**Hand-over after customer visit: geared servo joint motor for robot arms and legs**

The customer builds walking robots and light arms. They need a compact joint motor with its reducer, position sensing and drive in one body, bolted between aluminium links. They will take 1,500 a year.

**Duty**
- 13 N m rated at 54 rpm, 25 N m peak, 74 rpm top speed, endless rotation.
- Hold 13 kg on a 100 mm lever.
- Take 1,050 N sideways at the output face.
- Play at the output: 15 arcmin at most.
- Output angle known at power-up without a homing move, resolved to 0.05 degrees.
- 24 V supply, 160 W at most, CAN bus. The address must be settable with the joint closed.
- Dry indoor use; grease must stay inside. No holding without power is asked; the host cuts the supply to stop.

**Envelope**
- 70 mm diameter, 65 mm long over everything, 550 g.

**Faces that their links already fit**
- Front: pilot 40 mm, 5 high; six M4, 8 deep, on a 55 circle.
- Output: face 0.5 ahead of the pilot; three M4, 9 deep, alternating with three 4 mm dowels standing 3 proud, all on a 24 circle.
- Rear: pilot 53 mm, 9 high, with a flat 25 from the axis where the cable enters; six M3, 8 deep, on a 48 circle; twelve M2.5, 4 deep, on a 58 circle in the shoulder.

**Our means**
- We machine, grind and cut gears in house. Suppliers cover castings, forgings, mouldings, sintered parts, sheet work, heat treatment, plating, circuit boards, windings, magnets and bearings.

# The design

**What the loads ask**

The 13 kg on 100 mm is 13 × 9.81 × 0.1 = 12.8 N m, so it is the rated torque in another form. The hard cases are 25 N m at the output and 1,050 N across its face. The link patterns decide much of the rest: a 40 mm front pilot limits the output bearings, and the 24 mm dowel circle lies where a planet carrier wants its pins.

**How much gearing**

A motor that fits 70 mm gives about 0.8 N m at peak. With one 6:1 stage it would need 25 / 6 = 4.2 N m, six times the current of a 36:1 joint and 36 times the copper heat. A single planetary stage of 36:1 needs a ring 35 times its sun; on a 40 mm ring the sun would be 1.1 mm across.

I use two planetary stages of 6:1 in one fixed ring. Sun 16, planets 32 and ring 80 teeth at module 0.5 give 1 + 80/16 = 6, twice. One broached ring serves both stages, and the planets' orbit has a radius of 12 mm, which is exactly the dowel circle.

The gears could sit inside the stator to save length. A ring of about 24 mm pitch diameter would fit its 30 mm bore, with an orbit of 7.2 mm, and each pin would carry 1,160 N instead of 694. The length limit doesn't ask for that, so board, motor, gears and output bearings stand in line, 54.5 mm to the output face.

**The motor**

Turned inside out, a stator with the same 10 mm of radial depth would leave a gap radius of about 19 mm in the 57.6 mm motor room. With the rotor outside it is 25 mm. Torque goes with the radius squared, so the inner rotor gives little more than half.

The stator is a bought 50 × 10 core with 24 slots, glued on a boss of the motor housing that also conducts its heat. Twenty-eight magnets, 1.2 thick, run 0.4 outside it in a steel yoke on an aluminium hub.

The output needs 13/36 = 0.36 and 25/36 = 0.69 N m at the rotor. With 3.25 mWb linked per phase, 8.5 A rms gives 1.5 × 14 × 0.00325 × 8.5 × 1.41 = 0.82 N m, which leaves about 15% for losses. At 74 rpm the rotor turns at 2,664 rpm and generates 22 V between lines, just under the supply.

**Teeth and planet bearings**

Each second-stage pin carries 25 / (3 × 0.012) = 694 N, and each mesh half of that. On a 7 mm face, with a form factor near a third, the root stress is 347 / (7 × 0.5 × 0.33) = 300 MPa. Suns and planets are therefore case-hardened 16MnCr5, hobbed. The ring is 42CrMo4 at 30 HRC. The first stage carries a sixth of the torque and has 3 mm faces.

A bush in the second planets would see 694 / (4 × 7) = 25 MPa and add play directly at the output, so these planets run on needle cages. The first planets see 116 / (4 × 3) = 10 MPa and keep bronze bushes.

**Pins that are also the dowels**

Separate dowels would compete with the planet pins for the same circle. One 4 mm pin of 100Cr6 does both jobs: it is the needles' race behind the carrier and a dowel 3 mm proud of the flange.

Held at one end only, it would tilt by about 0.002 rad at peak, or 13 µm over the planet's face, which is most of the 20 µm of tooth play. The 7075 carrier therefore has three posts closed by a steel plate that holds the pins' other ends. The plate's pin holes are reamed through the carrier's own, and the two stay a marked pair.

**Holding the output in a 40 mm pilot**

A 30 × 37 × 4 bearing leaves a 1.5 mm wall in the pilot; the next bores and series, 35 × 44 and 30 × 42, are wider than the pilot itself. Two of the thin bearings stand back to back, preloaded by shims of 0.36 and 0.30. At a contact angle of 22 degrees their load centres lie 33.5 × tan 22° + 4.4 = 18 mm apart, with the output face between them, so a side load at the face doesn't overhang the pair.

**Housings and their joint**

Both housings and the cover are 6061, turned from bar, milled and black anodised. At 1,500 a year a casting tool would save little, because every seat needs turning anyway.

The housings meet on a 58 mm spigot with six radial M3 screws. The motor room's wall is 2.7 mm, too thin for axial screws, and radial ones leave both end faces to the links.

The ring gear is held by six M2.5 screws on a 46 circle. Peak torque asks 25 / 0.023 = 1,090 N there; at a friction of 0.15 each screw must clamp 1.2 kN, or 360 MPa in its thread. A dowel in a radial slot only clocks the ring, and its rim centres it.

**Knowing the angle at power-up**

A sensor at the flange would need a second board and a cable past the gears. Instead a 2.5 mm shaft runs from the output carrier back through both hollow suns to a disc magnet in front of the drive board. A 14-pole ring magnet on the rotor is read by a second sensor, 9.5 off the axis. The ring's signal repeats every 360 / 7 / 36 = 1.4 degrees of output, and the output sensor tells which repeat it is.

**Board, plugs and heat**

One round board in the rear neck carries the bridges and both sensors; controller, gate driver and CAN transceiver aren't in the model yet. The stator's plugs reach through slots in the wall, so the board plugs on without soldering in the housing. A six-way socket opens through the rear flat. At 160 W its two supply pairs carry 160 / 24 / 2 = 3.3 A a way, against 5 A allowed. The address switch lies under a window in the cover. A soft pad takes heat from the low-side transistors to the cover.

**Assembly and service**

Stator, rotor and rotor bearings go into the motor housing. The gearbox is built complete in its case, return shaft and magnet included, and lowered on; the magnet's 3.5 mm cup passes the 3.8 mm bore of the rotor shaft. Then come the radial screws, board, pad and cover. For service, four M2 screws free the cover, and six radial screws release the gearbox as a unit. The second stage is pressed together and replaced whole.

**Check against the brief**

- Size: met, 63 mm diameter and 57.5 over the dowels.
- Mass: met by estimate. The design figure is 460 g; the pieces add up to nearer 480.
- 13 N m at 54 rpm: met electrically, as 4.4 A rms gives about 14 N m from 19.5 V. Continuous duty is to be tested: about 21 W of loss must leave through a metal link, or the thermistor cuts the current.
- 13 kg on 100 mm: met for torque, at 12.8 N m. Holding it for long is to be tested, as at standstill one phase can take twice its running share of the heat.
- 25 N m peak: to be tested, as the estimate at 8.5 A is only 26 N m, and not available at every speed; the brief names none for it. About 46 W goes into the cold copper, so 160 W allows at most (160 − 46) / 25 = 4.6 rad/s, or 44 rpm, and heat and gear losses lower that further. The customer must say if that is enough. Tooth life at peak is to be tested.
- 74 rpm: to be tested at light load, where 22 V leaves 8% of the supply. Rated torque is estimated to hold to 70 rpm; for more, the coils need fewer turns.
- 1,050 N: to be tested. The bearings' estimated static safety is only 1.3.
- Play: (0.02 + 0.01) / 12 in the second stage is 8.6 arcmin, and (0.04 + 0.02) / 12 / 6 in the first is 2.9. Met at between 11 and 12, provided that planets are graded to their mesh.
- Output angle: met, 360 / 2¹⁴ = 0.022 degrees, known at power-up.
- Endless rotation: met, since no cable crosses the joint.
- 24 V and outside address setting: met. CAN isn't shown, and neither is the controller that must limit the current so that the joint draws no more than 160 W; both need room on the board.
- Link faces: met in pattern and size. The M4 pattern leaves only 27.5 − 2 − 25 = 0.5 mm between thread and ring seat; that wall's strength is to be worked out. Only 5 of the rear M3's 8 mm are tapped, and 7.3 of the output M4's 9, so the customer must confirm the screw lengths.
- Grease and dry indoor use: to be tested. There are shielded bearings and close gaps, but no lip seal. The 0.65 mm gap round the return shaft leads from the gears to the board and needs a seal.
- 1,500 a year: not shown. The processes suit it, but picked shims, graded planets and paired plates add handwork, whose hours are to be worked out.

Two limits stay with the robot: a loaded joint drives back without power, and braking energy returns to the host's supply, which the customer must confirm can take it.

The first can bring an arm down on someone when the host cuts the supply or the thermistor cuts the current. After a thermistor trip the drive still has its supply: the controller must slow the joint to a stand, then switch on the three low-side transistors, which short the windings. The load's 0.36 N m at the rotor puts 46 × (0.36 / 0.82)² = 8.9 W into cold copper, so the 13 kg sinks at about 8.9 / 12.8 = 0.7 rad/s, or 70 mm/s on its lever. Copper at 180 °C, the winding's limit, makes that 1.6 times as fast, about 110 mm/s.

When the host cuts the supply, a slow fall is missed, as nothing keeps those transistors on. Before release the drive must get a short that closes without supply. Its circuit, its room on the board and its braking torque from full speed are still to be worked out, and the sinking is to be tested with the 13 kg in both cases. The model has neither this short nor the controller's sequence yet.

design.py (build123d, millimetres) builds the pieces and their assembly, and ends with product, the parts list, where each made piece names the folder of its shop programs. Its other words: bodies: what moves as one, the first standing still; joins: how the copies of a body hold; joints: a tree, each at 0 in the pose drawn; flexible: thin and springy; couples: gears, screws, belts and cables; cables: drawn only; order: each copy with the way it comes from, and how far; show: about six seconds of the product at work; stands: false if it is held, hung or bolted down; mounted: what a wall, door or bench holds; planet: wheels on a carrier; part_of: the larger machine; in_place: wound, tied or threaded where it sits; yearly: how many are made in a year; spec: the ratings, loads, sizes and flows of such a product; drives: what moves each axis; tools: tool points with their payload; tolerances: datums, sizes and fits that matter, by piece. Part 1 of 2:

FILE: design.py
"""Geared servo joint, 63 x 54.5: outer-rotor motor, two planetary stages of 6 to 1, two encoders and the drive.

The pieces are built about the joint's axis, z, which points from the rear cover to the output flange.
Angles count anticlockwise as seen from the flange, with the rear flat at 270.
"""
import math
from collections import namedtuple

from build123d import *


Tapped = namedtuple("Tapped", "d pitch thread drilled flat_bottom", defaults=(False,))
Bearing = namedtuple("Bearing", "bore d width inner_land outer_land flange_d flange_t", defaults=(0, 0))
Gear = namedtuple("Gear", "teeth shift tip_d root_d thinner fillet crest", defaults=(0, 0))
Plug = namedtuple("Plug", "x y angle columns rows")

# ---- Edges and fits
EDGE, LEAD_IN, BREAK = 0.5, 0.3, 0.15
SLIP, CENTRING, GLUE_GAP = 0.03, 0.015, 0.05  # on the diameter; the second is that of the pilots between rotor and ring gear
PIN_PRESS, BUSH_PRESS, SPLINE_PRESS, CAP_PRESS, SHRINK = 0.02, 0.03, 0.05, 0.06, 0.08  # the last is the yoke's on its hub
LIGHT_PRESS = 0.01  # where more would swell a bearing's journal or take a small bearing's play
SEAT_GRIP, BEARING_SLIDE = 0.012, 0.01  # N7 in aluminium; g6 on a shaft, G6 in a bore
GAP, END_PLAY = 0.3, 0.1  # between pieces that pass each other, and of the second planets

# ---- Outside
BODY_D, BODY_L, CASE_L = 63, 40, 12.5
BOSS_D, BOSS_H, BOSS_BORE = 40, 5, 33  # front pilot
NECK_D, NECK_H, COVER_T, FLAT_AT = 53, 6, 3, 25  # rear pilot
FLANGE_D, FLANGE_T, FLANGE_PROUD = 32, 1.7, 0.5
DIMPLE_D, DIMPLE_H = 7, 0.5
PIN_D, PIN_PROUD = 4, 3
FRONT_PCD, FRONT_M4 = 55, Tapped(4, 0.7, 8, 9.2)
RING_PCD, RING_SCREW_START, RING_SCREW_HOLE, RING_CBORE_D, RING_CBORE_H = 46, 30, 2.7, 5, 2.7
DOWEL_D, DOWEL_L, DOWEL_ANGLE, DOWEL_SEAT = 2.5, 8, -15, 3.5
DOWEL_SLOT_W, DOWEL_SLOT_H, DOWEL_SLOT_AT = DOWEL_D + SLIP, DOWEL_SEAT + 0.2, RING_PCD / 2 - 0.1  # in the ring gear, open to its rim
OUTPUT_PCD, OUTPUT_M4_START, OUTPUT_M4_HOLE, OUTPUT_M4_MOUTH, PIN_MOUTH = 24, 60, 4.2, 4.8, 4.5
FLANGE_SCREW_PCD, FLANGE_SCREW_START, FLANGE_M3 = 25.4, 90, Tapped(3, 0.5, 5, 6)
SUNK_HEAD_D, SUNK_LAND, SUNK_HOLE, SUNK_L, SUNK_BELOW = 5, 0.1, 3.2, 6, 0.05  # M3 with a small countersunk head
SINK_D = SUNK_HEAD_D + 2 * (SUNK_LAND + SUNK_BELOW)
SHOULDER_PCD, SHOULDER_START, SHOULDER_M25 = 58, 15, Tapped(2.5, 0.45, 4, 4.8, True)
REAR_PCD, REAR_M3, REAR_M3_HOLE = 48, Tapped(3, 0.5, 8 - COVER_T, 6), 3.3  # 8 deep from the rear face
COVER_PCD, COVER_M2, M2_HOLE, NOTCH_W, NOTCH_H = 49, Tapped(2, 0.4, 4.7, 5.5), 2.2, 4.4, 2
WINDOW_W, WINDOW_H, WINDOW_FROM = 6, 7.1, 4.8  # over the address switch
WINDOW_R = 0.8  # the smallest cutter's corner
SPIGOT_D, SPIGOT_L = 58, 6  # gear case into motor housing, with the radial screws at half its length
CLOCKING, OUTPUT_ANGLE = 240, 7.5

# ---- Gears: sun 16, planets 32, fixed ring 80, twice over, in grease
# Planets are graded to 0.04 of play a mesh in the first stage and 0.02 in the second, and run in;
# with the needles' and bushes' play that is 11.3 arcmin at the flange
MODULE, PRESSURE_ANGLE, SHIFT, THINNER, ROOT_FILLET, RING_FILLET = 0.5, 20, 0.3, 0.01, 0.22, 0.18
SUN = Gear(16, SHIFT, MODULE * (16 + 2 + 2 * SHIFT), MODULE * (16 - 2.5 + 2 * SHIFT), THINNER, ROOT_FILLET)
PLANET = Gear(32, -SHIFT, MODULE * (32 + 2 - 2 * SHIFT), MODULE * (32 - 2.5 - 2 * SHIFT), THINNER, ROOT_FILLET)
FIRST_PLANET = PLANET._replace(thinner=3 * THINNER)
RING_BORE = 39
RING_SPACES = Gear(80, -SHIFT, MODULE * (80 + 2.5 - 2 * SHIFT), RING_BORE - 0.2, -THINNER, crest=RING_FILLET)
STAGE_RATIO, PLANET_RATIO = 1 + RING_SPACES.teeth // SUN.teeth, -RING_SPACES.teeth / PLANET.teeth
ORBIT = MODULE * (SUN.teeth + PLANET.teeth) / 2
SPLINE_BORE, SPLINE_D = 7.4, 8.4  # each sun's teeth, turned down, are the spline that drives it
SPLINE_SPACES = SUN._replace(tip_d=SPLINE_D, root_d=SPLINE_BORE - 0.2, fillet=0)
SUN_BORE, SUN_COLLAR_D = 3.8, 7  # the magnet cup passes through, so the gearbox lifts off as a unit
FIRST_FACE, SECOND_FACE, PLANET_BORE = 3, 7, 7
NEEDLE_PLAY, BUSH_PLAY = 0.005, 0.01  # on the diameter: needles with reduced play, and an f7 pin in a sintered bush of H7
NEEDLE_RACE_D, FIRST_PIN_D = PLANET_BORE + NEEDLE_PLAY, PIN_D - BUSH_PLAY
STUB_D, STUB_L, STUB_FILLET = 3, 1.9, 0.2  # the planet pins' ends in the two steel plates
SHIM_T, PLANET_SHIM_D, HUB_SHIM_D, HUB_SHIM_T = 0.2, 10, 10, 0.3  # a second planet has a hard washer on each side
FIRST_FLOAT, SUN_GAP = 0.3, 0.5  # the first stage's end play, and the room between the suns
FIRST_JOURNAL, POST_H = FIRST_FACE + SHIM_T - END_PLAY, SECOND_FACE + 2 * SHIM_T + END_PLAY
POCKET_D, CARRIER_BORE, POST_START, PLATE_T, PLATE_BORE = 17.5, 14, 60, 2, 12  # three posts and a plate close the output carrier
PLATE_HEAD_D = 6.7  # ISO 10642 M3
PLATE_SINK_D = PLATE_HEAD_D + 2 * SUNK_BELOW
RING_D, RING_TUBE_D, RING_FLANGE_T, RING_M25 = 50, 44.4, 6.6, Tapped(2.5, 0.45, 4.2, 5)
RETAINER_D, RETAINER_BORE, RETAINER_T = 42, 35, 0.8
SPIDER_T, SPIDER_TIP_R, SPIDER_WAIST_R = 2, 5, 20  # first carrier
GEAR_COVER_D, GEAR_COVER_BORE, GEAR_COVER_T, GEAR_COVER_H, GEAR_COVER_GAP = 46, 11.5, 0.5, 3.5, 0.4

# ---- Bearings
OUTPUT_BEARING = Bearing(30, 37, 4, 32.2, 34.8)  # 6706
PILOT_BEARING = Bearing(6, 13, 5, 8.2, 11)  # 686
ROTOR_BEARING = Bearing(6, 12, 4, 7.8, 10.6, 13.6, 0.8)  # MF126
# The output pair stands back to back: the outer shim is the thicker by PRELOAD, which gives 180 N and a contact angle of 22 deg.
# Its load centres then lie 18 apart, with the flange's face between them; the static safety under 1050 N there is 1.3.
# Both shims are picked to the rings' widths and play, so that flange and retainer clamp the rings by NIP
INNER_SHIM_T, PRELOAD, NIP = 0.3, 0.06, 0.03
OUTER_SHIM_T, CARRIER_SHOULDER = INNER_SHIM_T + PRELOAD, RETAINER_T + PRELOAD / 2
CARRIER_L = CARRIER_SHOULDER + 2 * OUTPUT_BEARING.width + INNER_SHIM_T - NIP
BEARING_POCKET_L = RETAINER_T + 2 * OUTPUT_BEARING.width + OUTER_SHIM_T - NIP
SPACER_L, SPACER_D = 1.5, 7.8
WAVE_D, WAVE_BORE, WAVE_T, WAVE_FITTED, WAVE_FREE = 15.2, 12.2, 0.2, 0.5, 1  # under the flange of the rear rotor bearing, which slides

# ---- Motor: 24 slots, 28 poles
# A phase links 3.25 mWb, which is 22 V between lines at the flange's top speed of 74 rpm.
# At the rated 54 rpm, 4.4 A rms gives 14 N m from 19.5 V, and 8.5 A rms 26 N m from 23 V
STATOR_D, STATOR_BORE, STATOR_FLAT, SLOTS, STACK_H = 50, 30, 14.3, 24, 10
TOOTH_W, SLOT_FLOOR_R, SHOE_AT, SLOT_MOUTH, SLOT_CORNER = 2.4, 17.2, 24.1, 1.5, 0.3
COIL_FROM, COIL_TO, COIL_SIDE, END_TURN, LINKS_D, LINKS_BORE, LINKS_T = 17.8, 23.9, 1, 1.3, 41.6, 35, 0.6
POLES, AIR_GAP, MAGNET_T, MAGNET_W = 28, 0.4, 1.2, 4.5
YOKE_BORE, YOKE_WALL = STATOR_D + 2 * (AIR_GAP + MAGNET_T), 1.5
HUB_D, HUB_T, HUB_BOSS_D, HUB_RIM_D, HUB_NOSE_D, HUB_NOSE_H = 54.6, 2.7, 13, 51, 11, 0.6
HUB_WEB_D, HUB_INNER_WEB, HUB_OUTER_WEB, HUB_HOLE_PCD, HUB_HOLE_D = 34, 1.8, 0.8, 22, 3
COMB_D, COMB_H, COMB_NOTCH_W = YOKE_BORE - 0.4, 1.5, MAGNET_W + 0.1  # the hub's teeth that space the magnets
SHAFT_THREAD_L, SHAFT_PITCH, RELIEF_W, RELIEF_D = 3.5, 0.5, 0.9, 5.3  # M6 x 0.5, six turns in a thin lock nut
MOTOR_ROOM_D, MOTOR_FLOOR_D, STATOR_SEAT_D, HOLLOW_D, FRONT_HOLLOW_D = 57.6, 53, 32, 22, 27
LIGHTENING_PCD, LIGHTENING_D, LIGHTENING_H = 21, 5, 5
NTC_ANGLE, NTC_R, NTC_D, NTC_L, NTC_DEEP = 97.5, 22.2, 1.3, 3, 1  # the thermistor lies in a slot, between two coils

# ---- Encoders and drive
RETURN_D, RETURN_END_D, CUP_D, CUP_SEAT = 2.5, 2, 3.5, 1.5
# The disc gives 70 mT at the output's sensor, and the ring's 14 poles under 0.01 mT within 1 of the axis; at the motor's sensor the ring gives 45 mT and the disc 1.
# Each sensor's own table takes out its harmonics. The ring repeats every 1.4 deg of the flange, and the output's sensor, good to 0.2 deg
DISC_D, DISC_T, RING_MAGNET_D, RING_MAGNET_BORE, RING_MAGNET_T = 2.5, 1, 18, 12, 2
NUT_D, NUT_KEY, NUT_KEY_DEPTH, NUT_NOSE_L = 15, 8, 2.2, 0.5
SENSOR_W, SENSOR_T, SENSOR_GAP, ROTOR_SENSOR_AT = 3, 0.85, 0.6, (0, 9.5)
BAY_D, BAY_CORE_D, BAY_SLOT_W, BAY_SLOT_ARC, BAY_H, WALL_T = 43, 32, 6.5, 52, 7.5, 2  # the board's room
BOARD_D, BOARD_T, BOARD_BELOW, TAB_W, TAB_R = 42.8, 1.2, 3, 18.2, 25.2  # the bay centres its rim and the port clocks its tab
BOARD_PCD, BOARD_M2 = 37, Tapped(2, 0.4, 4.5, 7)
PORT_W, PORT_H = 18.8, 4.6  # for the socket, through the neck's flat
SOCKET_AT, SOCKET_W, SOCKET_L, SOCKET_T, SOCKET_WAYS, SOCKET_PITCH = (0, -19.4), 16, 7.6, 2, 6, 2  # Pico-Lock 2.0
SWITCH_AT, SWITCH_W, SWITCH_L, SWITCH_T, SWITCH_PITCH = (0, WINDOW_FROM + WINDOW_H / 2), 5.4, 6.4, 2.4, 1.27
PHASE_PLUG, NTC_PLUG = Plug(18.3, 0, 90, 6, 2), Plug(-3, 19.4, 0, 2, 1)  # on the stator; the board plugs on as it goes in
PLUG_PITCH, PLUG_H, PLUG_PIN, PLUG_PIN_L, PLUG_SOCKET_H, PLUG_ROOM = 2, 2, 0.5, 3.3, 2.8, 0.5
HIGH_FET_X, LOW_FET_X, FET_PITCH, FET_L, FET_W, FET_T = 12.2, 12.6, 6, 6, 5, 1  # the high sides stand back from the phase socket
COVER_SPIGOT_H, COVER_POCKET_D, COVER_SKIN, HEAT_PAD_X, COVER_POCKET_R = 0.8, 40, 1.5, 7.5, 3.5
COVER_KEY_W, COVER_KEY_D, COVER_KEY_R = 10, 47, 2.2  # enters the socket's port, so that the cover seats one way only
PAD_L, PAD_W, PAD_T, PAD_R = 18, 7, 1.5, 1

# ---- Stations along the axis, from the rear face
Z_SHOULDER = COVER_T + NECK_H
Z_FRONT = Z_SHOULDER + BODY_L
Z_SEAM = Z_FRONT - CASE_L
Z_CASE = Z_SEAM - SPIGOT_L
Z_RADIAL = Z_SEAM - SPIGOT_L / 2
Z_FACE = Z_FRONT + BOSS_H + FLANGE_PROUD
Z_FLANGE = Z_FACE - FLANGE_T
Z_CARRIER = Z_FLANGE - CARRIER_L
Z_PLATE = Z_CARRIER - POST_H - PLATE_T
Z_SPIDER = Z_PLATE - GAP - SPIDER_T
Z_RING = Z_SPIDER - SHIM_T - FIRST_FACE - FIRST_FLOAT
Z_HUB = Z_RING - GEAR_COVER_T - GEAR_COVER_GAP - HUB_T
Z_STATOR = Z_HUB - STACK_H
Z_LINKS = Z_STATOR - END_TURN - LINKS_T
Z_FRONT_BEARING = Z_HUB - HUB_SHIM_T - ROTOR_BEARING.width
Z_REAR_BEARING = Z_FRONT_BEARING - SPACER_L - ROTOR_BEARING.width
Z_SHAFT = Z_REAR_BEARING - SHAFT_THREAD_L
Z_BOARD = COVER_T + BOARD_BELOW
Z_MAGNETS = Z_BOARD + BOARD_T + SENSOR_T + SENSOR_GAP
Z_RETURN = Z_MAGNETS + DISC_T


def half_section(*corners):
    """Corners (diameter, z) or (diameter, z, chamfer) of a turned piece, as points (radius, z)."""
    spots, points = [Vector(c[0] / 2, c[1]) for c in corners], []
    for k, (corner, spot) in enumerate(zip(corners, spots)):
        neighbours = (spots[k - 1], spots[(k + 1) % len(spots)])
        points += [spot + (n - spot).normalized() * corner[2] for n in neighbours] if len(corner) > 2 else [spot]
    return [(round(p.X, 4), round(p.Y, 4)) for p in points]


def polar(radius, degrees):
    return radius * math.cos(math.radians(degrees)), radius * math.sin(math.radians(degrees))


def tooth_points(gear):
    """For each tooth its rising flank and its falling flank, anticlockwise, the first tooth on +x."""
    alpha = math.radians(PRESSURE_ANGLE)
    pitch_r = MODULE * gear.teeth / 2
    base_r, root_r, tip_r = pitch_r * math.cos(alpha), gear.root_d / 2, gear.tip_d / 2
    thickness = MODULE * (math.pi / 2 + 2 * gear.shift * math.tan(alpha)) - gear.thinner
    lean = math.acos(base_r / tip_r)
    foot_r, top_r = root_r + gear.fillet, tip_r - gear.crest * (1 - math.sin(lean))
    flank = []
    for k in range(6):
        r = foot_r + (top_r - foot_r) * k / 5
        roll = math.acos(min(base_r / r, 1))
        flank.append((r, math.degrees(thickness / (2 * pitch_r) + math.tan(alpha) - alpha - math.tan(roll) + roll)))
    if gear.crest:
        end = flank[-1][1] - math.degrees(gear.crest * math.cos(lean) / tip_r)
        flank += [(tip_r - gear.crest * (1 - math.cos(turn)), end + math.degrees(gear.crest * math.sin(turn) / tip_r)) for turn in (math.pi / 4 - lean / 2, 0)]
    if gear.fillet:
        flank.insert(0, (root_r, flank[0][1] + math.degrees(gear.fillet / root_r)))
    middles = [360 * k / gear.teeth for k in range(gear.teeth)]
    return [([polar(r, m - a) for r, a in flank], [polar(r, m + a) for r, a in flank[::-1]]) for m in middles]


def gear_sketch(gear, z=0):
    teeth, foot = tooth_points(gear), 1 if gear.fillet else 0
    with BuildSketch(Plane.XY.offset(z)) as outline:
        with BuildLine():
            for (rising, falling), (following, _) in zip(teeth, teeth[1:] + teeth[:1]):
                if gear.fillet:
                    RadiusArc(rising[0], rising[1], gear.fillet)
                    RadiusArc(falling[-2], falling[-1], gear.fillet)
                for flank in (rising, falling[::-1]):
                    Spline(flank[foot:foot + 6])
                    if gear.crest:
                        ThreePointArc(flank[-3:])
                RadiusArc(rising[-1], falling[0], -gear.tip_d / 2)
                RadiusArc(falling[-1], following[0], -gear.root_d / 2)
        make_face()
    return outline.sketch


def tooth_gaps(gear, z=0):
    """What the hob takes from a round blank."""
    return Pos(0, 0, z) * Face(Wire.make_circle(gear.tip_d / 2 + 1)) - gear_sketch(gear._replace(tip_d=gear.tip_d + 0.1), z)


class Turned(BasePartObject):
    """A half section, revolved about z."""

    def __init__(self, section, mode=Mode.ADD):
        face = Face(Wire.make_polygon([(r, 0, z) for r, z in section]))
        super().__init__(Solid.revolve(face, 360, Axis.Z), mode=mode)


class DrilledHole(Turned):
    """Down from z = 0: steps of (diameter, depth), a chamfered mouth, and the drill's point."""

    def __init__(self, *steps, mouth=0, point=True):
        (first_d, _), (last_d, depth) = steps[0], steps[-1]
        top = max(mouth - first_d, 0) / 2
        section = [(0, 0), (mouth / 2, 0)] if top else [(0, 0)]
        for d, bottom in steps:
            section += [(d / 2, -top), (d / 2, -bottom)]
            top = bottom
        super().__init__(section + [(0, -depth - 0.3 * last_d * point)], Mode.SUBTRACT)


class TappedHole(DrilledHole):
    def __init__(self, hole):
        super().__init__((hole.d, hole.thread), (hole.d - hole.pitch, hole.drilled), mouth=hole.d + 0.2, point=not hole.flat_bottom)


def sleeve(d, bore, length, edge=0.0):
    ends = (edge,) if edge else ()
    return half_section((bore, 0, *ends), (d, 0, *ends), (d, length, *ends), (bore, length, *ends))


def radial_places(radius, z):
    """The six radial screws, each with its z pointing outward."""
    return [Rot(0, 0, 60 * k) * Pos(radius, 0, z) * Rot(0, 90, 0) for k in range(6)]


# ---------------------------------------------------------------- Housings

CASE_FRONT, CASE_TOP, CASE_RING_SEAT = Z_FRONT - Z_CASE, Z_FRONT + BOSS_H - Z_CASE, Z_CARRIER - Z_CASE
CASE_SECTION = half_section(
    (RING_D, 0, EDGE), (SPIGOT_D - CENTRING, 0, EDGE), (SPIGOT_D - CENTRING, SPIGOT_L), (BODY_D, SPIGOT_L, BREAK),
    (BODY_D, CASE_FRONT, EDGE), (BOSS_D, CASE_FRONT), (BOSS_D, CASE_TOP, LEAD_IN), (BOSS_BORE, CASE_TOP, BREAK),
    (BOSS_BORE, CASE_RING_SEAT + BEARING_POCKET_L), (OUTPUT_BEARING.d - SEAT_GRIP, CASE_RING_SEAT + BEARING_POCKET_L),
    (OUTPUT_BEARING.d - SEAT_GRIP, CASE_RING_SEAT + RETAINER_T, LEAD_IN), (RETAINER_D + 0.4, CASE_RING_SEAT + RETAINER_T),
    (RETAINER_D + 0.4, CASE_RING_SEAT), (RING_D, CASE_RING_SEAT))


def make_gear_case():
    with BuildPart() as case:
        Turned(CASE_SECTION)
        with Locations((0, 0, CASE_FRONT)):
            with PolarLocations(FRONT_PCD / 2, 6):
                TappedHole(FRONT_M4)
            with PolarLocations(RING_PCD / 2, 6, RING_SCREW_START):
                CounterBoreHole(RING_SCREW_HOLE / 2, RING_CBORE_D / 2, RING_CBORE_H, CASE_FRONT - CASE_RING_SEAT)
            with PolarLocations(RING_PCD / 2, 1, DOWEL_ANGLE):
                DrilledHole((DOWEL_D - PIN_PRESS, CASE_FRONT - CASE_RING_SEAT), mouth=DOWEL_D + 0.2, point=False)
        with Locations(*radial_places(SPIGOT_D / 2, Z_RADIAL - Z_CASE)):  # M3
            DrilledHole((3, (SPIGOT_D - RING_D) / 2 + 0.2), point=False)
    return case.part


HOUSING_L, LUG_TOP = Z_SEAM - COVER_T, BOARD_BELOW + BOARD_T
STATOR_SEAT, STATOR_TOP, MOTOR_FLOOR = Z_STATOR - COVER_T, Z_HUB - COVER_T, BAY_H + WALL_T
YOKE_FLOOR = STATOR_SEAT - 0.4
REAR_SEAT = Z_REAR_BEARING + ROTOR_BEARING.flange_t + WAVE_FITTED - COVER_T
FRONT_SEAT = Z_FRONT_BEARING + ROTOR_BEARING.width - ROTOR_BEARING.flange_t - COVER_T
FRONT_SEAT_D, REAR_SEAT_D, FRONT_SEAT_END = ROTOR_BEARING.d - LIGHT_PRESS, ROTOR_BEARING.d + BEARING_SLIDE, Z_FRONT_BEARING - COVER_T
HOUSING_SECTION = half_section(
    (BAY_D, 0, LEAD_IN), (NECK_D, 0, BREAK), (NECK_D, NECK_H), (BODY_D, NECK_H, EDGE), (BODY_D, HOUSING_L, BREAK),
    (SPIGOT_D, HOUSING_L, LEAD_IN), (SPIGOT_D, STATOR_TOP), (FRONT_HOLLOW_D, STATOR_TOP), (FRONT_HOLLOW_D, FRONT_SEAT),
    (FRONT_SEAT_D, FRONT_SEAT, LEAD_IN), (FRONT_SEAT_D, FRONT_SEAT_END), (REAR_SEAT_D, FRONT_SEAT_END - SPACER_L / 2), (REAR_SEAT_D, REAR_SEAT, LEAD_IN),
    (HOLLOW_D, REAR_SEAT), (HOLLOW_D, BAY_H), (BAY_CORE_D, BAY_H), (BAY_CORE_D, LUG_TOP), (BAY_D, LUG_TOP))
MOTOR_ROOM_SECTION = half_section(
    (STATOR_SEAT_D, MOTOR_FLOOR), (MOTOR_FLOOR_D, MOTOR_FLOOR), (MOTOR_FLOOR_D, YOKE_FLOOR), (MOTOR_ROOM_D, YOKE_FLOOR),
    (MOTOR_ROOM_D, STATOR_TOP), (STATOR_BORE - GLUE_GAP, STATOR_TOP), (STATOR_BORE - GLUE_GAP, STATOR_SEAT), (STATOR_SEAT_D, STATOR_SEAT))
REAR_FACE = Rot(180, 0, 0)  # holes that enter from behind


def bays():
    """The room over the board: four bays round a core leave four lugs."""
    with BuildSketch(Plane.XY.offset(LUG_TOP)) as room:
        Circle(BAY_CORE_D / 2)
        with PolarLocations(0, 4):
            SlotArc(Edge.make_circle((BAY_D - BAY_SLOT_W) / 2, start_angle=-BAY_SLOT_ARC / 2, end_angle=BAY_SLOT_ARC / 2), BAY_SLOT_W)
    return room.sketch


def plug_place(plug):
    return Pos(plug.x, plug.y) * Rot(0, 0, plug.angle)


def plug_slot(plug):
    """The length between the centres of the slot's round ends, and its width."""
    return (plug.columns - 0.5) * PLUG_PITCH, plug.rows * PLUG_PITCH + PLUG_ROOM


def make_motor_housing():
    with BuildPart() as housing:
        Turned(HOUSING_SECTION)
        Turned(MOTOR_ROOM_SECTION, Mode.SUBTRACT)
        with BuildSketch(Plane.XY.offset(STATOR_SEAT)):  # the flat that keys the stator
            with Locations((0, STATOR_FLAT - GLUE_GAP / 2)):
                Rectangle(STATOR_BORE / 2, 1, align=(Align.CENTER, Align.MIN))
        extrude(amount=STACK_H, mode=Mode.SUBTRACT)
        with BuildSketch():  # the flat on the neck
            with Locations((0, -FLAT_AT)):
                Rectangle(NECK_D, NECK_H, align=(Align.CENTER, Align.MAX))
        extrude(amount=NECK_H, mode=Mode.SUBTRACT)
        with BuildSketch():  # the socket's port
            Rectangle(PORT_W, NECK_D / 2, align=(Align.CENTER, Align.MAX))
        extrude(amount=PORT_H, mode=Mode.SUBTRACT)
        extrude(bays(), BAY_H - LUG_TOP, dir=(0, 0, 1), mode=Mode.SUBTRACT)
        with BuildSketch(Plane.XY.offset(BAY_H)):  # the stator's two plugs stand in the wall
            for plug in (PHASE_PLUG, NTC_PLUG):
                with Locations(plug_place(plug)):
                    SlotCenterToCenter(*plug_slot(plug))
        extrude(amount=WALL_T, mode=Mode.SUBTRACT)
        with Locations(REAR_FACE):
            with PolarLocations(REAR_PCD / 2, 6):
                TappedHole(REAR_M3)
            with PolarLocations(COVER_PCD / 2, 4, 45):
                TappedHole(COVER_M2)
        with Locations(Pos(0, 0, NECK_H) * REAR_FACE), PolarLocations(SHOULDER_PCD / 2, 12, SHOULDER_START):
            TappedHole(SHOULDER_M25)
        with Locations(Pos(0, 0, LUG_TOP) * REAR_FACE), PolarLocations(BOARD_PCD / 2, 4, 45):
            TappedHole(BOARD_M2)
        with Locations((0, 0, FRONT_SEAT)), PolarLocations(LIGHTENING_PCD / 2, 6):
            DrilledHole((LIGHTENING_D, LIGHTENING_H))
        with Locations(*radial_places(BODY_D / 2, Z_RADIAL - COVER_T)):
            DrilledHole((SUNK_HOLE, (BODY_D - SPIGOT_D) / 2 + 0.2), mouth=SINK_D, point=False)
    return housing.part


COVER_TOP = COVER_T + COVER_SPIGOT_H
COVER_BLANK = half_section((0, 0), (NECK_D, 0, EDGE), (NECK_D, COVER_T, BREAK), (0, COVER_T))


def cover_spigot():
    """Round, with a key toward the flat."""
    with BuildSketch(Plane.XY.offset(COVER_T)) as spigot:
        Rectangle(COVER_KEY_W, COVER_KEY_D, align=(Align.CENTER, Align.MAX))
        Circle(COVER_KEY_D / 2, mode=Mode.INTERSECT)
        Circle((BAY_D - SLIP) / 2)
        fillet(spigot.vertices().filter_by_position(Axis.Y, -BAY_D / 2, -1), COVER_KEY_R)
    return spigot.sketch


def cover_pocket():
    """All of the cover's inside but the heat pad over the transistors."""
    with BuildSketch(Plane.XY.offset(COVER_SKIN)) as pocket:
        Circle(COVER_POCKET_D / 2)
        with Locations((HEAT_PAD_X, 0)):
            Rectangle(COVER_POCKET_D, COVER_POCKET_D, align=(Align.MIN, Align.CENTER), mode=Mode.SUBTRACT)
        fillet([v for v in pocket.vertices() if abs(v.X - HEAT_PAD_X) < 0.01], COVER_POCKET_R)
    return pocket.sketch


def make_rear_cover():
    with BuildPart() as cover:
        Turned(COVER_BLANK)
        extrude(cover_spigot(), COVER_SPIGOT_H, dir=(0, 0, 1))
        chamfer(cover.edges().group_by(Axis.Z)[-1], LEAD_IN)
        with BuildSketch(Plane.YZ):  # the flat, with the rim's chamfer
            Polygon((-FLAT_AT, COVER_T), (-NECK_D, COVER_T), (-NECK_D, 0), (EDGE - FLAT_AT, 0), (-FLAT_AT, EDGE), align=None)
        extrude(amount=NECK_D / 2, both=True, mode=Mode.SUBTRACT)
        extrude(cover_pocket(), COVER_TOP - COVER_SKIN, dir=(0, 0, 1), mode=Mode.SUBTRACT)
        with BuildSketch(), Locations(SWITCH_AT):
            RectangleRounded(WINDOW_W, WINDOW_H, WINDOW_R)
        extrude(amount=COVER_SKIN, mode=Mode.SUBTRACT)
        with BuildSketch(), PolarLocations(COVER_PCD / 2 + NOTCH_W / 2, 4, 45):
            SlotCenterToCenter(NOTCH_W, NOTCH_W)
        extrude(amount=NOTCH_H, mode=Mode.SUBTRACT)
        with Locations(REAR_FACE):
            with PolarLocations(COVER_PCD / 2, 4, 45):
                Hole(M2_HOLE / 2, COVER_T)
            with PolarLocations(REAR_PCD / 2, 6):
                DrilledHole((REAR_M3_HOLE, COVER_T), mouth=REAR_M3_HOLE + 0.2, point=False)
    return cover.part


# ---------------------------------------------------------------- Output

FLANGE_SECTION = half_section(
    (0, 0), (FLANGE_D, 0, BREAK), (FLANGE_D, FLANGE_T, LEAD_IN), (DIMPLE_D, FLANGE_T), (DIMPLE_D - 2 * DIMPLE_H, FLANGE_T - DIMPLE_H), (0, FLANGE_T - DIMPLE_H))


def make_output_flange():
    with BuildPart() as flange:
        Turned(FLANGE_SECTION)
        with Locations((0, 0, FLANGE_T)):
            with PolarLocations(ORBIT, 3):
                DrilledHole((PIN_D + SLIP, FLANGE_T), mouth=PIN_MOUTH)
            with PolarLocations(OUTPUT_PCD / 2, 3, OUTPUT_M4_START):
                DrilledHole((OUTPUT_M4_HOLE, FLANGE_T), mouth=OUTPUT_M4_MOUTH)
            with PolarLocations(FLANGE_SCREW_PCD / 2, 3, FLANGE_SCREW_START):
                DrilledHole((SUNK_HOLE, FLANGE_T), mouth=SINK_D)
    return flange.part


CARRIER_WEB = PILOT_BEARING.width + 0.4
CARRIER_M4 = Tapped(4, 0.7, 9 - FLANGE_T, 8.4, True)  # 9 deep from the flange's face; blind, to keep the grease in
JOURNAL_D, PIN_SEAT_D, STUB_SEAT_D, STUB_MOUTH = OUTPUT_BEARING.bore - BEARING_SLIDE, PIN_D - LIGHT_PRESS, STUB_D - PIN_PRESS, STUB_D + 2 * STUB_FILLET
CARRIER_SECTION = half_section(
    (CARRIER_BORE, -POST_H, BREAK), (FLANGE_D, -POST_H, LEAD_IN), (FLANGE_D, CARRIER_SHOULDER), (JOURNAL_D, CARRIER_SHOULDER),
    (JOURNAL_D, CARRIER_L, LEAD_IN), (RETURN_END_D, CARRIER_L), (RETURN_END_D, CARRIER_WEB, BREAK),
    (PILOT_BEARING.outer_land, CARRIER_WEB), (PILOT_BEARING.outer_land, PILOT_BEARING.width), (PILOT_BEARING.d - SEAT_GRIP, PILOT_BEARING.width),
    (PILOT_BEARING.d - SEAT_GRIP, 0, LEAD_IN), (CARRIER_BORE, 0))


def make_output_carrier():
    with BuildPart() as carrier:
        Turned(CARRIER_SECTION)
        with BuildSketch(), PolarLocations(ORBIT, 3):  # the planets' pockets leave three posts
            Circle(POCKET_D / 2)
        extrude(amount=-POST_H, mode=Mode.SUBTRACT)
        with Locations(REAR_FACE), PolarLocations(ORBIT, 3):
            DrilledHole((PIN_SEAT_D, CARRIER_L), mouth=PIN_D + LEAD_IN)
        with Locations(Pos(0, 0, -POST_H) * REAR_FACE), PolarLocations(ORBIT, 3, POST_START):
            TappedHole(FLANGE_M3)
        with Locations((0, 0, CARRIER_L)):
            with PolarLocations(OUTPUT_PCD / 2, 3, OUTPUT_M4_START):
                TappedHole(CARRIER_M4)
            with PolarLocations(FLANGE_SCREW_PCD / 2, 3, FLANGE_SCREW_START):
                TappedHole(FLANGE_M3)
    return carrier.part


def make_carrier_plate():  # holds the second pins' other ends; reamed on its carrier's posts and kept with it as a pair
    with BuildPart() as plate:
        with BuildSketch():
            Circle(FLANGE_D / 2)
            Circle(PLATE_BORE / 2, mode=Mode.SUBTRACT)
        extrude(amount=PLATE_T)
        with Locations((0, 0, PLATE_T)), PolarLocations(ORBIT, 3):
            DrilledHole((STUB_SEAT_D, PLATE_T), mouth=STUB_MOUTH)
        with Locations(REAR_FACE), PolarLocations(ORBIT, 3, POST_START):
            DrilledHole((SUNK_HOLE, PLATE_T), mouth=PLATE_SINK_D)
    return plate.part


def make_bearing_retainer():
    with BuildPart() as retainer:
        with BuildSketch():
            Circle(RETAINER_D / 2)
            Circle(RETAINER_BORE / 2, mode=Mode.SUBTRACT)
        extrude(amount=RETAINER_T)
    return retainer.part


# ---------------------------------------------------------------- Gearing

RING_L = Z_CARRIER - Z_RING
RING_SECTION = half_section(
    (RING_BORE, 0, LEAD_IN), (RING_TUBE_D, 0, LEAD_IN), (RING_TUBE_D, RING_L - RING_FLANGE_T), (RING_D - CENTRING, RING_L - RING_FLANGE_T, LEAD_IN),
    (RING_D - CENTRING, RING_L, LEAD_IN), (RING_BORE, RING_L))


def dowel_slot(width):
    """Radial, so that the dowel only clocks the ring and the rim alone centres it."""
    run = RING_D / 2 - DOWEL_SLOT_AT + DOWEL_D
    with BuildSketch(Plane.XY.offset(RING_L)) as slot, PolarLocations(DOWEL_SLOT_AT + run / 2, 1, DOWEL_ANGLE):
        SlotCenterToCenter(run, width)
    return slot.sketch


def make_ring_gear():
    with BuildPart() as ring:
        Turned(RING_SECTION)
        extrude(gear_sketch(RING_SPACES), RING_L, mode=Mode.SUBTRACT)
        with Locations((0, 0, RING_L)), PolarLocations(RING_PCD / 2, 6, RING_SCREW_START):
            TappedHole(RING_M25)
        extrude(dowel_slot(DOWEL_SLOT_W + 2 * LEAD_IN), -LEAD_IN, taper=45, mode=Mode.SUBTRACT)
        extrude(dowel_slot(DOWEL_SLOT_W), -DOWEL_SLOT_H, mode=Mode.SUBTRACT)
    return ring.part


GEAR_COVER_SECTION = half_section(
    (GEAR_COVER_BORE, 0), (GEAR_COVER_D, 0, LEAD_IN), (GEAR_COVER_D, GEAR_COVER_H, BREAK), (RING_TUBE_D - CAP_PRESS, GEAR_COVER_H, LEAD_IN),
    (RING_TUBE_D - CAP_PRESS, GEAR_COVER_T), (GEAR_COVER_BORE, GEAR_COVER_T))


def make_gear_cover():  # shuts the grease and the first stage in the ring gear; the rotor hub's nose runs in its hole
    with BuildPart() as cover:
        Turned(GEAR_COVER_SECTION)
    return cover.part


def planet_section(bore, face):
    return sleeve(PLANET.tip_d, bore, face, LEAD_IN)


def planet_gear(gear, bore, face):
    with BuildPart() as planet:
        Turned(planet_section(bore, face))
        extrude(tooth_gaps(gear), face, dir=(0, 0, 1), mode=Mode.SUBTRACT)
    return planet.part


def make_first_planet():
    return planet_gear(FIRST_PLANET, PLANET_BORE, FIRST_FACE)


def make_second_planet():
    return planet_gear(PLANET, NEEDLE_RACE_D, SECOND_FACE)


SECOND_PIN_L = POST_H + CARRIER_L + FLANGE_T + PIN_PROUD


def pin_section(d, length):
    """z = 0 is the shoulder, with the stub below it."""
    return half_section((0, -STUB_L), (STUB_D, -STUB_L, LEAD_IN), (STUB_D, 0), (d, 0), (d, length, LEAD_IN), (0, length))


def planet_pin(d, length):
    with BuildPart() as pin:
        Turned(pin_section(d, length))
        shoulder = pin.edges().filter_by(GeomType.CIRCLE).filter_by_position(Axis.Z, -0.01, 0.01)
        fillet(shoulder.sort_by(SortBy.RADIUS)[0], STUB_FILLET)
    return pin.part


def make_first_pin():
    return planet_pin(FIRST_PIN_D, FIRST_JOURNAL)


def make_second_pin():  # needle race, seat in the carrier and one of the flange's three dowels, all of one diameter
    return planet_pin(PIN_D, SECOND_PIN_L)


def spider_outline():
    """Three round arms, joined by hollow arcs that touch them."""
    reach = SPIDER_TIP_R + SPIDER_WAIST_R
    waist_at = ORBIT / 2 + math.sqrt(reach ** 2 - 0.75 * ORBIT ** 2)
    with BuildSketch() as outline:
        with BuildLine():
            for angle in (0, 120, 240):
                arm, following = Vector(polar(ORBIT, angle)), Vector(polar(ORBIT, angle + 120))
                before, after = Vector(polar(waist_at, angle - 60)), Vector(polar(waist_at, angle + 60))
                leaves = arm + (after - arm) * SPIDER_TIP_R / reach
                ThreePointArc(arm + (before - arm) * SPIDER_TIP_R / reach, polar(ORBIT + SPIDER_TIP_R, angle), leaves)
                RadiusArc(leaves, following + (after - following) * SPIDER_TIP_R / reach, SPIDER_WAIST_R)
        make_face()
    return outline.sketch


def make_first_carrier():
    with BuildPart() as carrier:
        extrude(spider_outline(), SPIDER_T, dir=(0, 0, 1))
        with Locations(REAR_FACE), PolarLocations(ORBIT, 3):
            DrilledHole((STUB_SEAT_D, SPIDER_T), mouth=STUB_MOUTH)
        Hole(SPLINE_BORE / 2)
        extrude(gear_sketch(SPLINE_SPACES), SPIDER_T, mode=Mode.SUBTRACT)
    return carrier.part


SECOND_SUN_COLLAR = Z_CARRIER - Z_SPIDER
SECOND_SUN_TEETH, SECOND_SUN_L = SECOND_SUN_COLLAR - SHIM_T, SECOND_SUN_COLLAR + PILOT_BEARING.width
SHAFT_D, PILOT_D = ROTOR_BEARING.bore - BEARING_SLIDE, PILOT_BEARING.bore - BEARING_SLIDE
SECOND_SUN_SECTION = half_section(
    (SUN_BORE, 0), (SPLINE_D + SPLINE_PRESS, 0, LEAD_IN), (SPLINE_D + SPLINE_PRESS, SPIDER_T), (SUN.tip_d, SPIDER_T), (SUN.tip_d, SECOND_SUN_TEETH, LEAD_IN),
    (SUN_COLLAR_D, SECOND_SUN_TEETH), (SUN_COLLAR_D, SECOND_SUN_COLLAR), (PILOT_D, SECOND_SUN_COLLAR), (PILOT_D, SECOND_SUN_L, LEAD_IN), (SUN_BORE, SECOND_SUN_L))


def make_second_sun():
    with BuildPart() as sun:
        Turned(SECOND_SUN_SECTION)
        extrude(tooth_gaps(SUN), SECOND_SUN_TEETH, dir=(0, 0, 1), mode=Mode.SUBTRACT)
    return sun.part


# ---------------------------------------------------------------- Motor

HUB_L = HUB_T + HUB_NOSE_H
SHAFT_L, SHAFT_SHOULDER = Z_SPIDER - SUN_GAP - Z_SHAFT, Z_HUB + HUB_L - Z_SHAFT
SHAFT_SPLINE = SHAFT_SHOULDER - HUB_L + EDGE  # short of the hub's back, so that the nut clamps the hub
RELIEF_FROM = SHAFT_THREAD_L - 0.2
SHAFT_BLANK = half_section(
    (SUN_BORE, 0), (ROTOR_BEARING.bore, 0, 0.4), (ROTOR_BEARING.bore, RELIEF_FROM + RELIEF_W), (SHAFT_D, RELIEF_FROM + RELIEF_W), (SHAFT_D, SHAFT_SPLINE),
    (SPLINE_D + SPLINE_PRESS, SHAFT_SPLINE, LEAD_IN), (SPLINE_D + SPLINE_PRESS, SHAFT_SHOULDER), (SUN.tip_d, SHAFT_SHOULDER), (SUN.tip_d, SHAFT_L, LEAD_IN), (SUN_BORE, SHAFT_L, LEAD_IN))


def make_rotor_shaft():  # with the first sun on its end
    with BuildPart() as shaft:
        Turned(SHAFT_BLANK)
        with Locations((0, 0, RELIEF_FROM)):
            Turned(sleeve(SUN.tip_d, RELIEF_D, RELIEF_W), Mode.SUBTRACT)
        extrude(tooth_gaps(SUN, SHAFT_SPLINE), SHAFT_L - SHAFT_SPLINE, dir=(0, 0, 1), mode=Mode.SUBTRACT)
    return shaft.part


HUB_BLANK = half_section(
    (SPLINE_BORE, 0), (HUB_RIM_D, 0), (HUB_RIM_D, -COMB_H), (COMB_D, -COMB_H), (COMB_D, 0), (HUB_D + SHRINK, 0, LEAD_IN), (HUB_D + SHRINK, HUB_T, BREAK),
    (HUB_NOSE_D, HUB_T), (HUB_NOSE_D, HUB_L, BREAK), (SPLINE_BORE, HUB_L, BREAK))
HUB_BACK_H, HUB_COIL_H = HUB_T - HUB_INNER_WEB, HUB_T - HUB_OUTER_WEB


def make_rotor_hub():
    with BuildPart() as hub:
        Turned(HUB_BLANK)
        Turned(sleeve(HUB_RIM_D, HUB_BOSS_D, HUB_BACK_H), Mode.SUBTRACT)
        Turned(sleeve(HUB_RIM_D, HUB_WEB_D, HUB_COIL_H), Mode.SUBTRACT)
        with BuildSketch(), PolarLocations(COMB_D / 2, POLES):  # a notch for each magnet
            Rectangle(COMB_NOTCH_W, COMB_NOTCH_W)
        extrude(amount=-COMB_H, mode=Mode.SUBTRACT)
        with PolarLocations(HUB_HOLE_PCD / 2, 2):  # a pin spanner holds the rotor here while its nut is tightened
            Hole(HUB_HOLE_D / 2)
        extrude(gear_sketch(SPLINE_SPACES), HUB_L, mode=Mode.SUBTRACT)
    return hub.part


YOKE_D, YOKE_L = YOKE_BORE + 2 * YOKE_WALL, STACK_H + HUB_T
YOKE_SECTION = half_section((YOKE_BORE, 0, LEAD_IN), (YOKE_D, 0, BREAK), (YOKE_D, YOKE_L, BREAK), (HUB_D, YOKE_L, BREAK), (HUB_D, STACK_H), (YOKE_BORE, STACK_H))


def make_rotor_yoke():
    with BuildPart() as yoke:
        Turned(YOKE_SECTION)
    return yoke.part


def make_rotor_magnet():
    with BuildPart() as magnet:
        with BuildSketch():
            Circle((YOKE_BORE - GLUE_GAP) / 2)
            Circle(STATOR_D / 2 + AIR_GAP, mode=Mode.SUBTRACT)
            Rectangle(YOKE_BORE, MAGNET_W, align=(Align.MIN, Align.CENTER), mode=Mode.INTERSECT)
        extrude(amount=STACK_H)
    return magnet.part


def slot_points():
    """One slot, about +x, out through its mouth: between two parallel teeth, under their shoes."""
    half = 180 / SLOTS
    floor_at = math.sqrt(SLOT_FLOOR_R ** 2 - (TOOTH_W / 2) ** 2)
    floor, shoe = (Vector(x, -TOOTH_W / 2).rotate(Axis.Z, half) for x in (floor_at, SHOE_AT))
    lip_x = shoe.X + (shoe.Y - SLOT_MOUTH / 2) * math.tan(math.radians(half))
    side = [(floor.X, floor.Y), (shoe.X, shoe.Y), (lip_x, SLOT_MOUTH / 2), (STATOR_D / 2 + 1, SLOT_MOUTH / 2)]
    return [(x, -y) for x, y in side] + side[::-1]


def make_stator_core():  # the bonded stack of 0.2 sheets is one block
    with BuildSketch() as slot:
        Polygon(*slot_points(), align=None)
        fillet(slot.vertices(), SLOT_CORNER)
    with BuildPart() as core:
        with BuildSketch():
            Circle(STATOR_D / 2)
            Circle(STATOR_BORE / 2, mode=Mode.SUBTRACT)
            with Locations((0, STATOR_FLAT)):
                Rectangle(STATOR_BORE / 2, 1, align=(Align.CENTER, Align.MIN))
            with PolarLocations(0, SLOTS, 180 / SLOTS):
                add(slot.sketch, mode=Mode.SUBTRACT)
        extrude(amount=STACK_H)
    return core.part


def make_stator_winding():  # each coil is one block, with the 0.15 of epoxy that insulates its tooth
    """A coil on each tooth, and behind them the ring of links and the star point; z = 0 is the stack's back."""
    with BuildPart() as coil:
        with BuildSketch(Plane.YZ.offset(COIL_FROM)), Locations((0, STACK_H / 2)):
            RectangleRounded(TOOTH_W + GLUE_GAP + 2 * COIL_SIDE, STACK_H + 2 * END_TURN, END_TURN)
            Rectangle(TOOTH_W + GLUE_GAP, STACK_H + GLUE_GAP, mode=Mode.SUBTRACT)
        extrude(amount=COIL_TO - COIL_FROM)
    with BuildPart() as winding:
        with Locations((0, 0, -END_TURN - LINKS_T)):
            Turned(sleeve(LINKS_D, LINKS_BORE, LINKS_T + 0.2))
        with PolarLocations(0, SLOTS):
            add(coil.part)
    return winding.part


SPACER_SECTION = sleeve(SPACER_D, ROTOR_BEARING.bore + 0.1, SPACER_L)


def make_bearing_spacer():
    with BuildPart() as spacer:
        Turned(SPACER_SECTION)
    return spacer.part


# ---------------------------------------------------------------- Encoders

NUT_L, NUT_THREAD_FROM, NUT_BORE = Z_REAR_BEARING - Z_MAGNETS, Z_SHAFT - Z_MAGNETS, NUT_KEY + 0.1
NUT_SECTION = half_section(
    (NUT_BORE, 0, LEAD_IN), (RING_MAGNET_BORE - GLUE_GAP, 0, LEAD_IN), (RING_MAGNET_BORE - GLUE_GAP, RING_MAGNET_T), (NUT_D, RING_MAGNET_T, BREAK),
    (NUT_D, NUT_L - NUT_NOSE_L, EDGE), (SPACER_D, NUT_L - NUT_NOSE_L), (SPACER_D, NUT_L),
    (ROTOR_BEARING.bore, NUT_L), (ROTOR_BEARING.bore, NUT_THREAD_FROM), (NUT_BORE, NUT_THREAD_FROM))


def make_rotor_nut():  # clamps hub and inner rings on the shaft, and carries the motor encoder's ring magnet
    with BuildPart() as nut:
        Turned(NUT_SECTION)
        with BuildSketch():
            RegularPolygon(NUT_KEY / 2, 6, major_radius=False)
        extrude(amount=NUT_KEY_DEPTH, mode=Mode.SUBTRACT)
    return nut.part


RETURN_L, RETURN_SHOULDER = Z_FLANGE - 0.2 - Z_RETURN, Z_CARRIER + CARRIER_WEB - Z_RETURN
RETURN_SECTION = half_section(
    (0, 0), (RETURN_END_D - SLIP, 0, LEAD_IN), (RETURN_END_D - SLIP, CUP_SEAT), (RETURN_D, CUP_SEAT), (RETURN_D, RETURN_SHOULDER),
    (RETURN_END_D + PIN_PRESS, RETURN_SHOULDER), (RETURN_END_D + PIN_PRESS, RETURN_L, LEAD_IN), (0, RETURN_L))


def make_return_shaft():  # brings the output's angle back to the board, through both suns
    with BuildPart() as shaft:
        Turned(RETURN_SECTION)
    return shaft.part


CUP_L, CUP_BORE = DISC_T + CUP_SEAT, DISC_D + 0.1
CUP_SECTION = half_section((CUP_BORE, 0, BREAK), (CUP_D, 0, BREAK), (CUP_D, CUP_L, BREAK), (RETURN_END_D, CUP_L, BREAK), (RETURN_END_D, DISC_T), (CUP_BORE, DISC_T))


def make_magnet_cup():
    with BuildPart() as cup:
        Turned(CUP_SECTION)
    return cup.part


# ---------------------------------------------------------------- Drive


def board_outline():
    with BuildSketch() as outline:
        Rectangle(TAB_W, 2 * TAB_R, align=(Align.CENTER, Align.MAX))
        Circle(TAB_R, mode=Mode.INTERSECT)
        Circle(BOARD_D / 2)
        fillet([v for v in outline.vertices() if v.Y < -1], 1)
    return outline.sketch

def make_drive_board():
    """Its top faces the motor, its underside the cover."""
    with BuildPart() as board:
        extrude(board_outline(), BOARD_T, dir=(0, 0, 1))
        with PolarLocations(BOARD_PCD / 2, 4, 45):
            Hole(M2_HOLE / 2)
    return board.part


def make_thermal_pad():
    with BuildPart() as pad:
        with BuildSketch():
            RectangleRounded(PAD_W, PAD_L, PAD_R)
        extrude(amount=PAD_T)
    return pad.part


# ---------------------------------------------------------------- Bought parts


def plain_ring(d, bore, length, edge=0.0):
    with BuildPart() as ring:
        Turned(sleeve(d, bore, length, edge))
    return ring.part


def plain_pin(d, length, edge):
    with BuildPart() as pin:
        Turned(half_section((0, 0), (d, 0, edge), (d, length, edge), (0, length)))
    return pin.part


def inner_ring(size):
    with BuildPart() as ring:
        Turned(half_section((size.bore, 0, 0.2), (size.inner_land, 0), (size.inner_land, size.width), (size.bore, size.width, 0.2)))
    return ring.part


def outer_ring(size):  # in one with the balls and shields
    """The shields stand back from both faces; a flange lies at z = 0."""
    gap_d, back = size.inner_land + 0.06, 0.3
    start = [(size.flange_d, 0), (size.flange_d, size.flange_t), (size.d, size.flange_t)] if size.flange_d else [(size.d, 0, 0.2)]
    with BuildPart() as ring:
        Turned(half_section((gap_d, back), (size.outer_land, back), (size.outer_land, 0), *start, (size.d, size.width, 0.2),
                            (size.outer_land, size.width), (size.outer_land, size.width - back), (gap_d, size.width - back)))
    return ring.part


def socket_screw(section, top, key, socket_depth):
    with BuildPart() as screw:
        Turned(section)
        with BuildSketch(Plane.XY.offset(top)):
            RegularPolygon(key / 2, 6, major_radius=False)
        extrude(amount=-socket_depth, mode=Mode.SUBTRACT)
    return screw.part


def cap_screw(d, length, head_d, key):
    return socket_screw(half_section((0, -length), (d, -length, 0.12 * d), (d, 0), (head_d, 0), (head_d, d, 0.09 * d), (0, d)), d, key, 0.55 * d)


def make_sunk_screw():
    neck = -SUNK_LAND - (SUNK_HEAD_D - 3) / 2
    return socket_screw(half_section((0, -SUNK_L), (3, -SUNK_L, LEAD_IN), (3, neck), (SUNK_HEAD_D, -SUNK_LAND), (SUNK_HEAD_D, 0), (0, 0)), 0, 2, 1.3)


def make_carrier_screw():  # ISO 10642 M3x6
    return socket_screw(half_section((0, -SUNK_L), (3, -SUNK_L, LEAD_IN), (3, (3 - PLATE_HEAD_D) / 2), (PLATE_HEAD_D, 0), (0, 0)), 0, 2, 1.3)


def make_board_screw():  # ISO 7045 M2x5
    with BuildPart() as screw:
        Turned(half_section((0, -5), (2, -5, 0.24), (2, 0), (4, 0), (4, 0.72), (2.4, 1.6), (0, 1.6)))
        with BuildSketch(Plane.XY.offset(1.6)):
            Rectangle(2, 0.5)
            Rectangle(0.5, 2)
        extrude(amount=-0.9, mode=Mode.SUBTRACT)
    return screw.part


def chip(length, width, height):
    with BuildPart() as package:
        Box(length, width, height, align=(Align.CENTER, Align.CENTER, Align.MIN))
    return package.part


def make_socket():  # open toward -y, with a contact a way and a rib that keys the plug
    with BuildPart() as socket:
        Box(SOCKET_W, SOCKET_L, SOCKET_T, align=(Align.CENTER, Align.CENTER, Align.MIN))
        with BuildSketch(Plane.XZ.offset(SOCKET_L / 2)), Locations((0, SOCKET_T / 2)):
            Rectangle(SOCKET_W - 2, SOCKET_T - 0.6)
            with GridLocations(SOCKET_PITCH, 0, SOCKET_WAYS, 1):
                Rectangle(0.6, 0.3, mode=Mode.SUBTRACT)
            with Locations((2 * SOCKET_PITCH, 0.6)):
                Rectangle(0.6, 0.6, mode=Mode.SUBTRACT)
        extrude(amount=-5, mode=Mode.SUBTRACT)
    return socket.part


def pin_header(plug):  # pins down from z = 0
    with BuildPart() as header:
        Box(plug.columns * PLUG_PITCH, plug.rows * PLUG_PITCH, PLUG_H, align=(Align.CENTER, Align.CENTER, Align.MIN))
        with BuildSketch(), GridLocations(PLUG_PITCH, PLUG_PITCH, plug.columns, plug.rows):
            Rectangle(PLUG_PIN, PLUG_PIN)
        extrude(amount=-PLUG_PIN_L)
    return header.part


def pin_socket(plug):  # a funnel leads each pin in
    with BuildPart() as socket:
        with BuildSketch():
            Rectangle(plug.columns * PLUG_PITCH, plug.rows * PLUG_PITCH)
            with GridLocations(PLUG_PITCH, PLUG_PITCH, plug.columns, plug.rows):
                Rectangle(PLUG_PIN, PLUG_PIN, mode=Mode.SUBTRACT)
        extrude(amount=PLUG_SOCKET_H)
        chamfer([edge for wire in socket.faces().sort_by(Axis.Z)[-1].inner_wires() for edge in wire.edges()], EDGE)
    return socket.part


def make_address_switch():
    with BuildPart() as switch:
        Box(SWITCH_W, SWITCH_L, SWITCH_T, align=(Align.CENTER, Align.CENTER, Align.MIN))
        with BuildSketch(Plane.XY.offset(SWITCH_T)), GridLocations(0, SWITCH_PITCH, 1, 4):
            Rectangle(3, 0.8)
            with Locations((-0.7, 0)):
                Rectangle(1, 0.8, mode=Mode.SUBTRACT)
        extrude(amount=-0.5, mode=Mode.SUBTRACT)
    return switch.part


# ---------------------------------------------------------------- Places

JOINT = Pos(0, 0, BODY_D / 2) * Rot(90, 0, 0) * Rot(0, 0, CLOCKING)
FRONT, REAR, OVER = [0, -1, 0], [0, 1, 0], Rot(0, 180, 0)


def at(z, angle=0, radius=0):
    return JOINT * Rot(0, 0, angle) * Pos(radius, 0, z)


def around(count, radius, z, start=0):
    return [at(z, start + 360 * k / count, radius) for k in range(count)]


def sun_angle(carrier_angle):
    return 180 / SUN.teeth + STAGE_RATIO * carrier_angle


def planet_places(z, carrier_angle):
    """Three planets, each rolled into mesh with the ring."""
    return [at(z, a, ORBIT) * Rot(0, 0, PLANET_RATIO * a) for a in (carrier_angle + 120 * k for k in range(3))]


def under_board(x, y):
    return at(Z_BOARD) * Pos(x, y) * OVER


def on_board(x, y):
    return at(Z_BOARD + BOARD_T) * Pos(x, y)


SPIDER_ANGLE = sun_angle(OUTPUT_ANGLE)
ROTOR_ANGLE = sun_angle(SPIDER_ANGLE)
FIRST_PLANETS = planet_places(Z_SPIDER - SHIM_T - END_PLAY / 2 - FIRST_FACE, SPIDER_ANGLE)
SECOND_PLANETS = planet_places(Z_CARRIER - (POST_H + SECOND_FACE) / 2, OUTPUT_ANGLE)
OUTER_RINGS = [at(Z_CARRIER + RETAINER_T + k * (OUTPUT_BEARING.width + OUTER_SHIM_T)) for k in range(2)]
INNER_RINGS = [at(Z_CARRIER + CARRIER_SHOULDER + k * (OUTPUT_BEARING.width + INNER_SHIM_T)) for k in range(2)]
ROTOR_BEARINGS = [at(Z_FRONT_BEARING + ROTOR_BEARING.width) * OVER, at(Z_REAR_BEARING)]
RADIAL_SCREWS = [JOINT * place for place in radial_places(BODY_D / 2 - SUNK_BELOW, Z_RADIAL)]
BRIDGE_Y = [FET_PITCH * k for k in (1, 0, -1)]

if __name__ == "__main__":
    magnet, sunk_screw, carrier_screw = make_rotor_magnet(), make_sunk_screw(), make_carrier_screw()
    first_planet, second_planet, first_pin, second_pin = make_first_planet(), make_second_planet(), make_first_pin(), make_second_pin()
    output_outer, output_inner = outer_ring(OUTPUT_BEARING), inner_ring(OUTPUT_BEARING)
    rotor_outer, rotor_inner = outer_ring(ROTOR_BEARING), inner_ring(ROTOR_BEARING)
    bush = plain_ring(PLANET_BORE + BUSH_PRESS, PIN_D, FIRST_FACE, BREAK)  # its bore as sized by the pressing mandrel
    needle_cage = plain_ring(NEEDLE_RACE_D, PIN_D + SLIP, SECOND_FACE, LEAD_IN)
    planet_shim = plain_ring(PLANET_SHIM_D, PIN_D + 0.1, SHIM_T)
    outer_shim = plain_ring(OUTPUT_BEARING.d - 0.1, RETAINER_BORE, OUTER_SHIM_T)
    inner_shim = plain_ring(FLANGE_D, OUTPUT_BEARING.bore + 0.1, INNER_SHIM_T)
    wave_washer = plain_ring(WAVE_D, WAVE_BORE, WAVE_FITTED + 0.2)
    ring_screw, cover_screw, board_screw = cap_screw(2.5, 6, 4.5, 2), cap_screw(2, 5, 3.8, 1.5), make_board_screw()
    transistor, sensor = chip(FET_L, FET_W, FET_T), chip(SENSOR_W, SENSOR_W, SENSOR_T)
    assembly = Compound(children=[
        at(COVER_T) * make_motor_housing(),  # Motor housing-1
        at(Z_CASE) * make_gear_case(),  # Gear case-1
        at(0) * make_rear_cover(),  # Rear cover-1
        *[place * sunk_screw for place in RADIAL_SCREWS],  # Case screw
        *[place * OVER * cover_screw for place in around(4, COVER_PCD / 2, NOTCH_H, 45)],  # Cover screw
        at(Z_RING) * make_ring_gear(),  # Ring gear-1
        at(Z_RING - GEAR_COVER_T) * make_gear_cover(),  # Gear cover-1
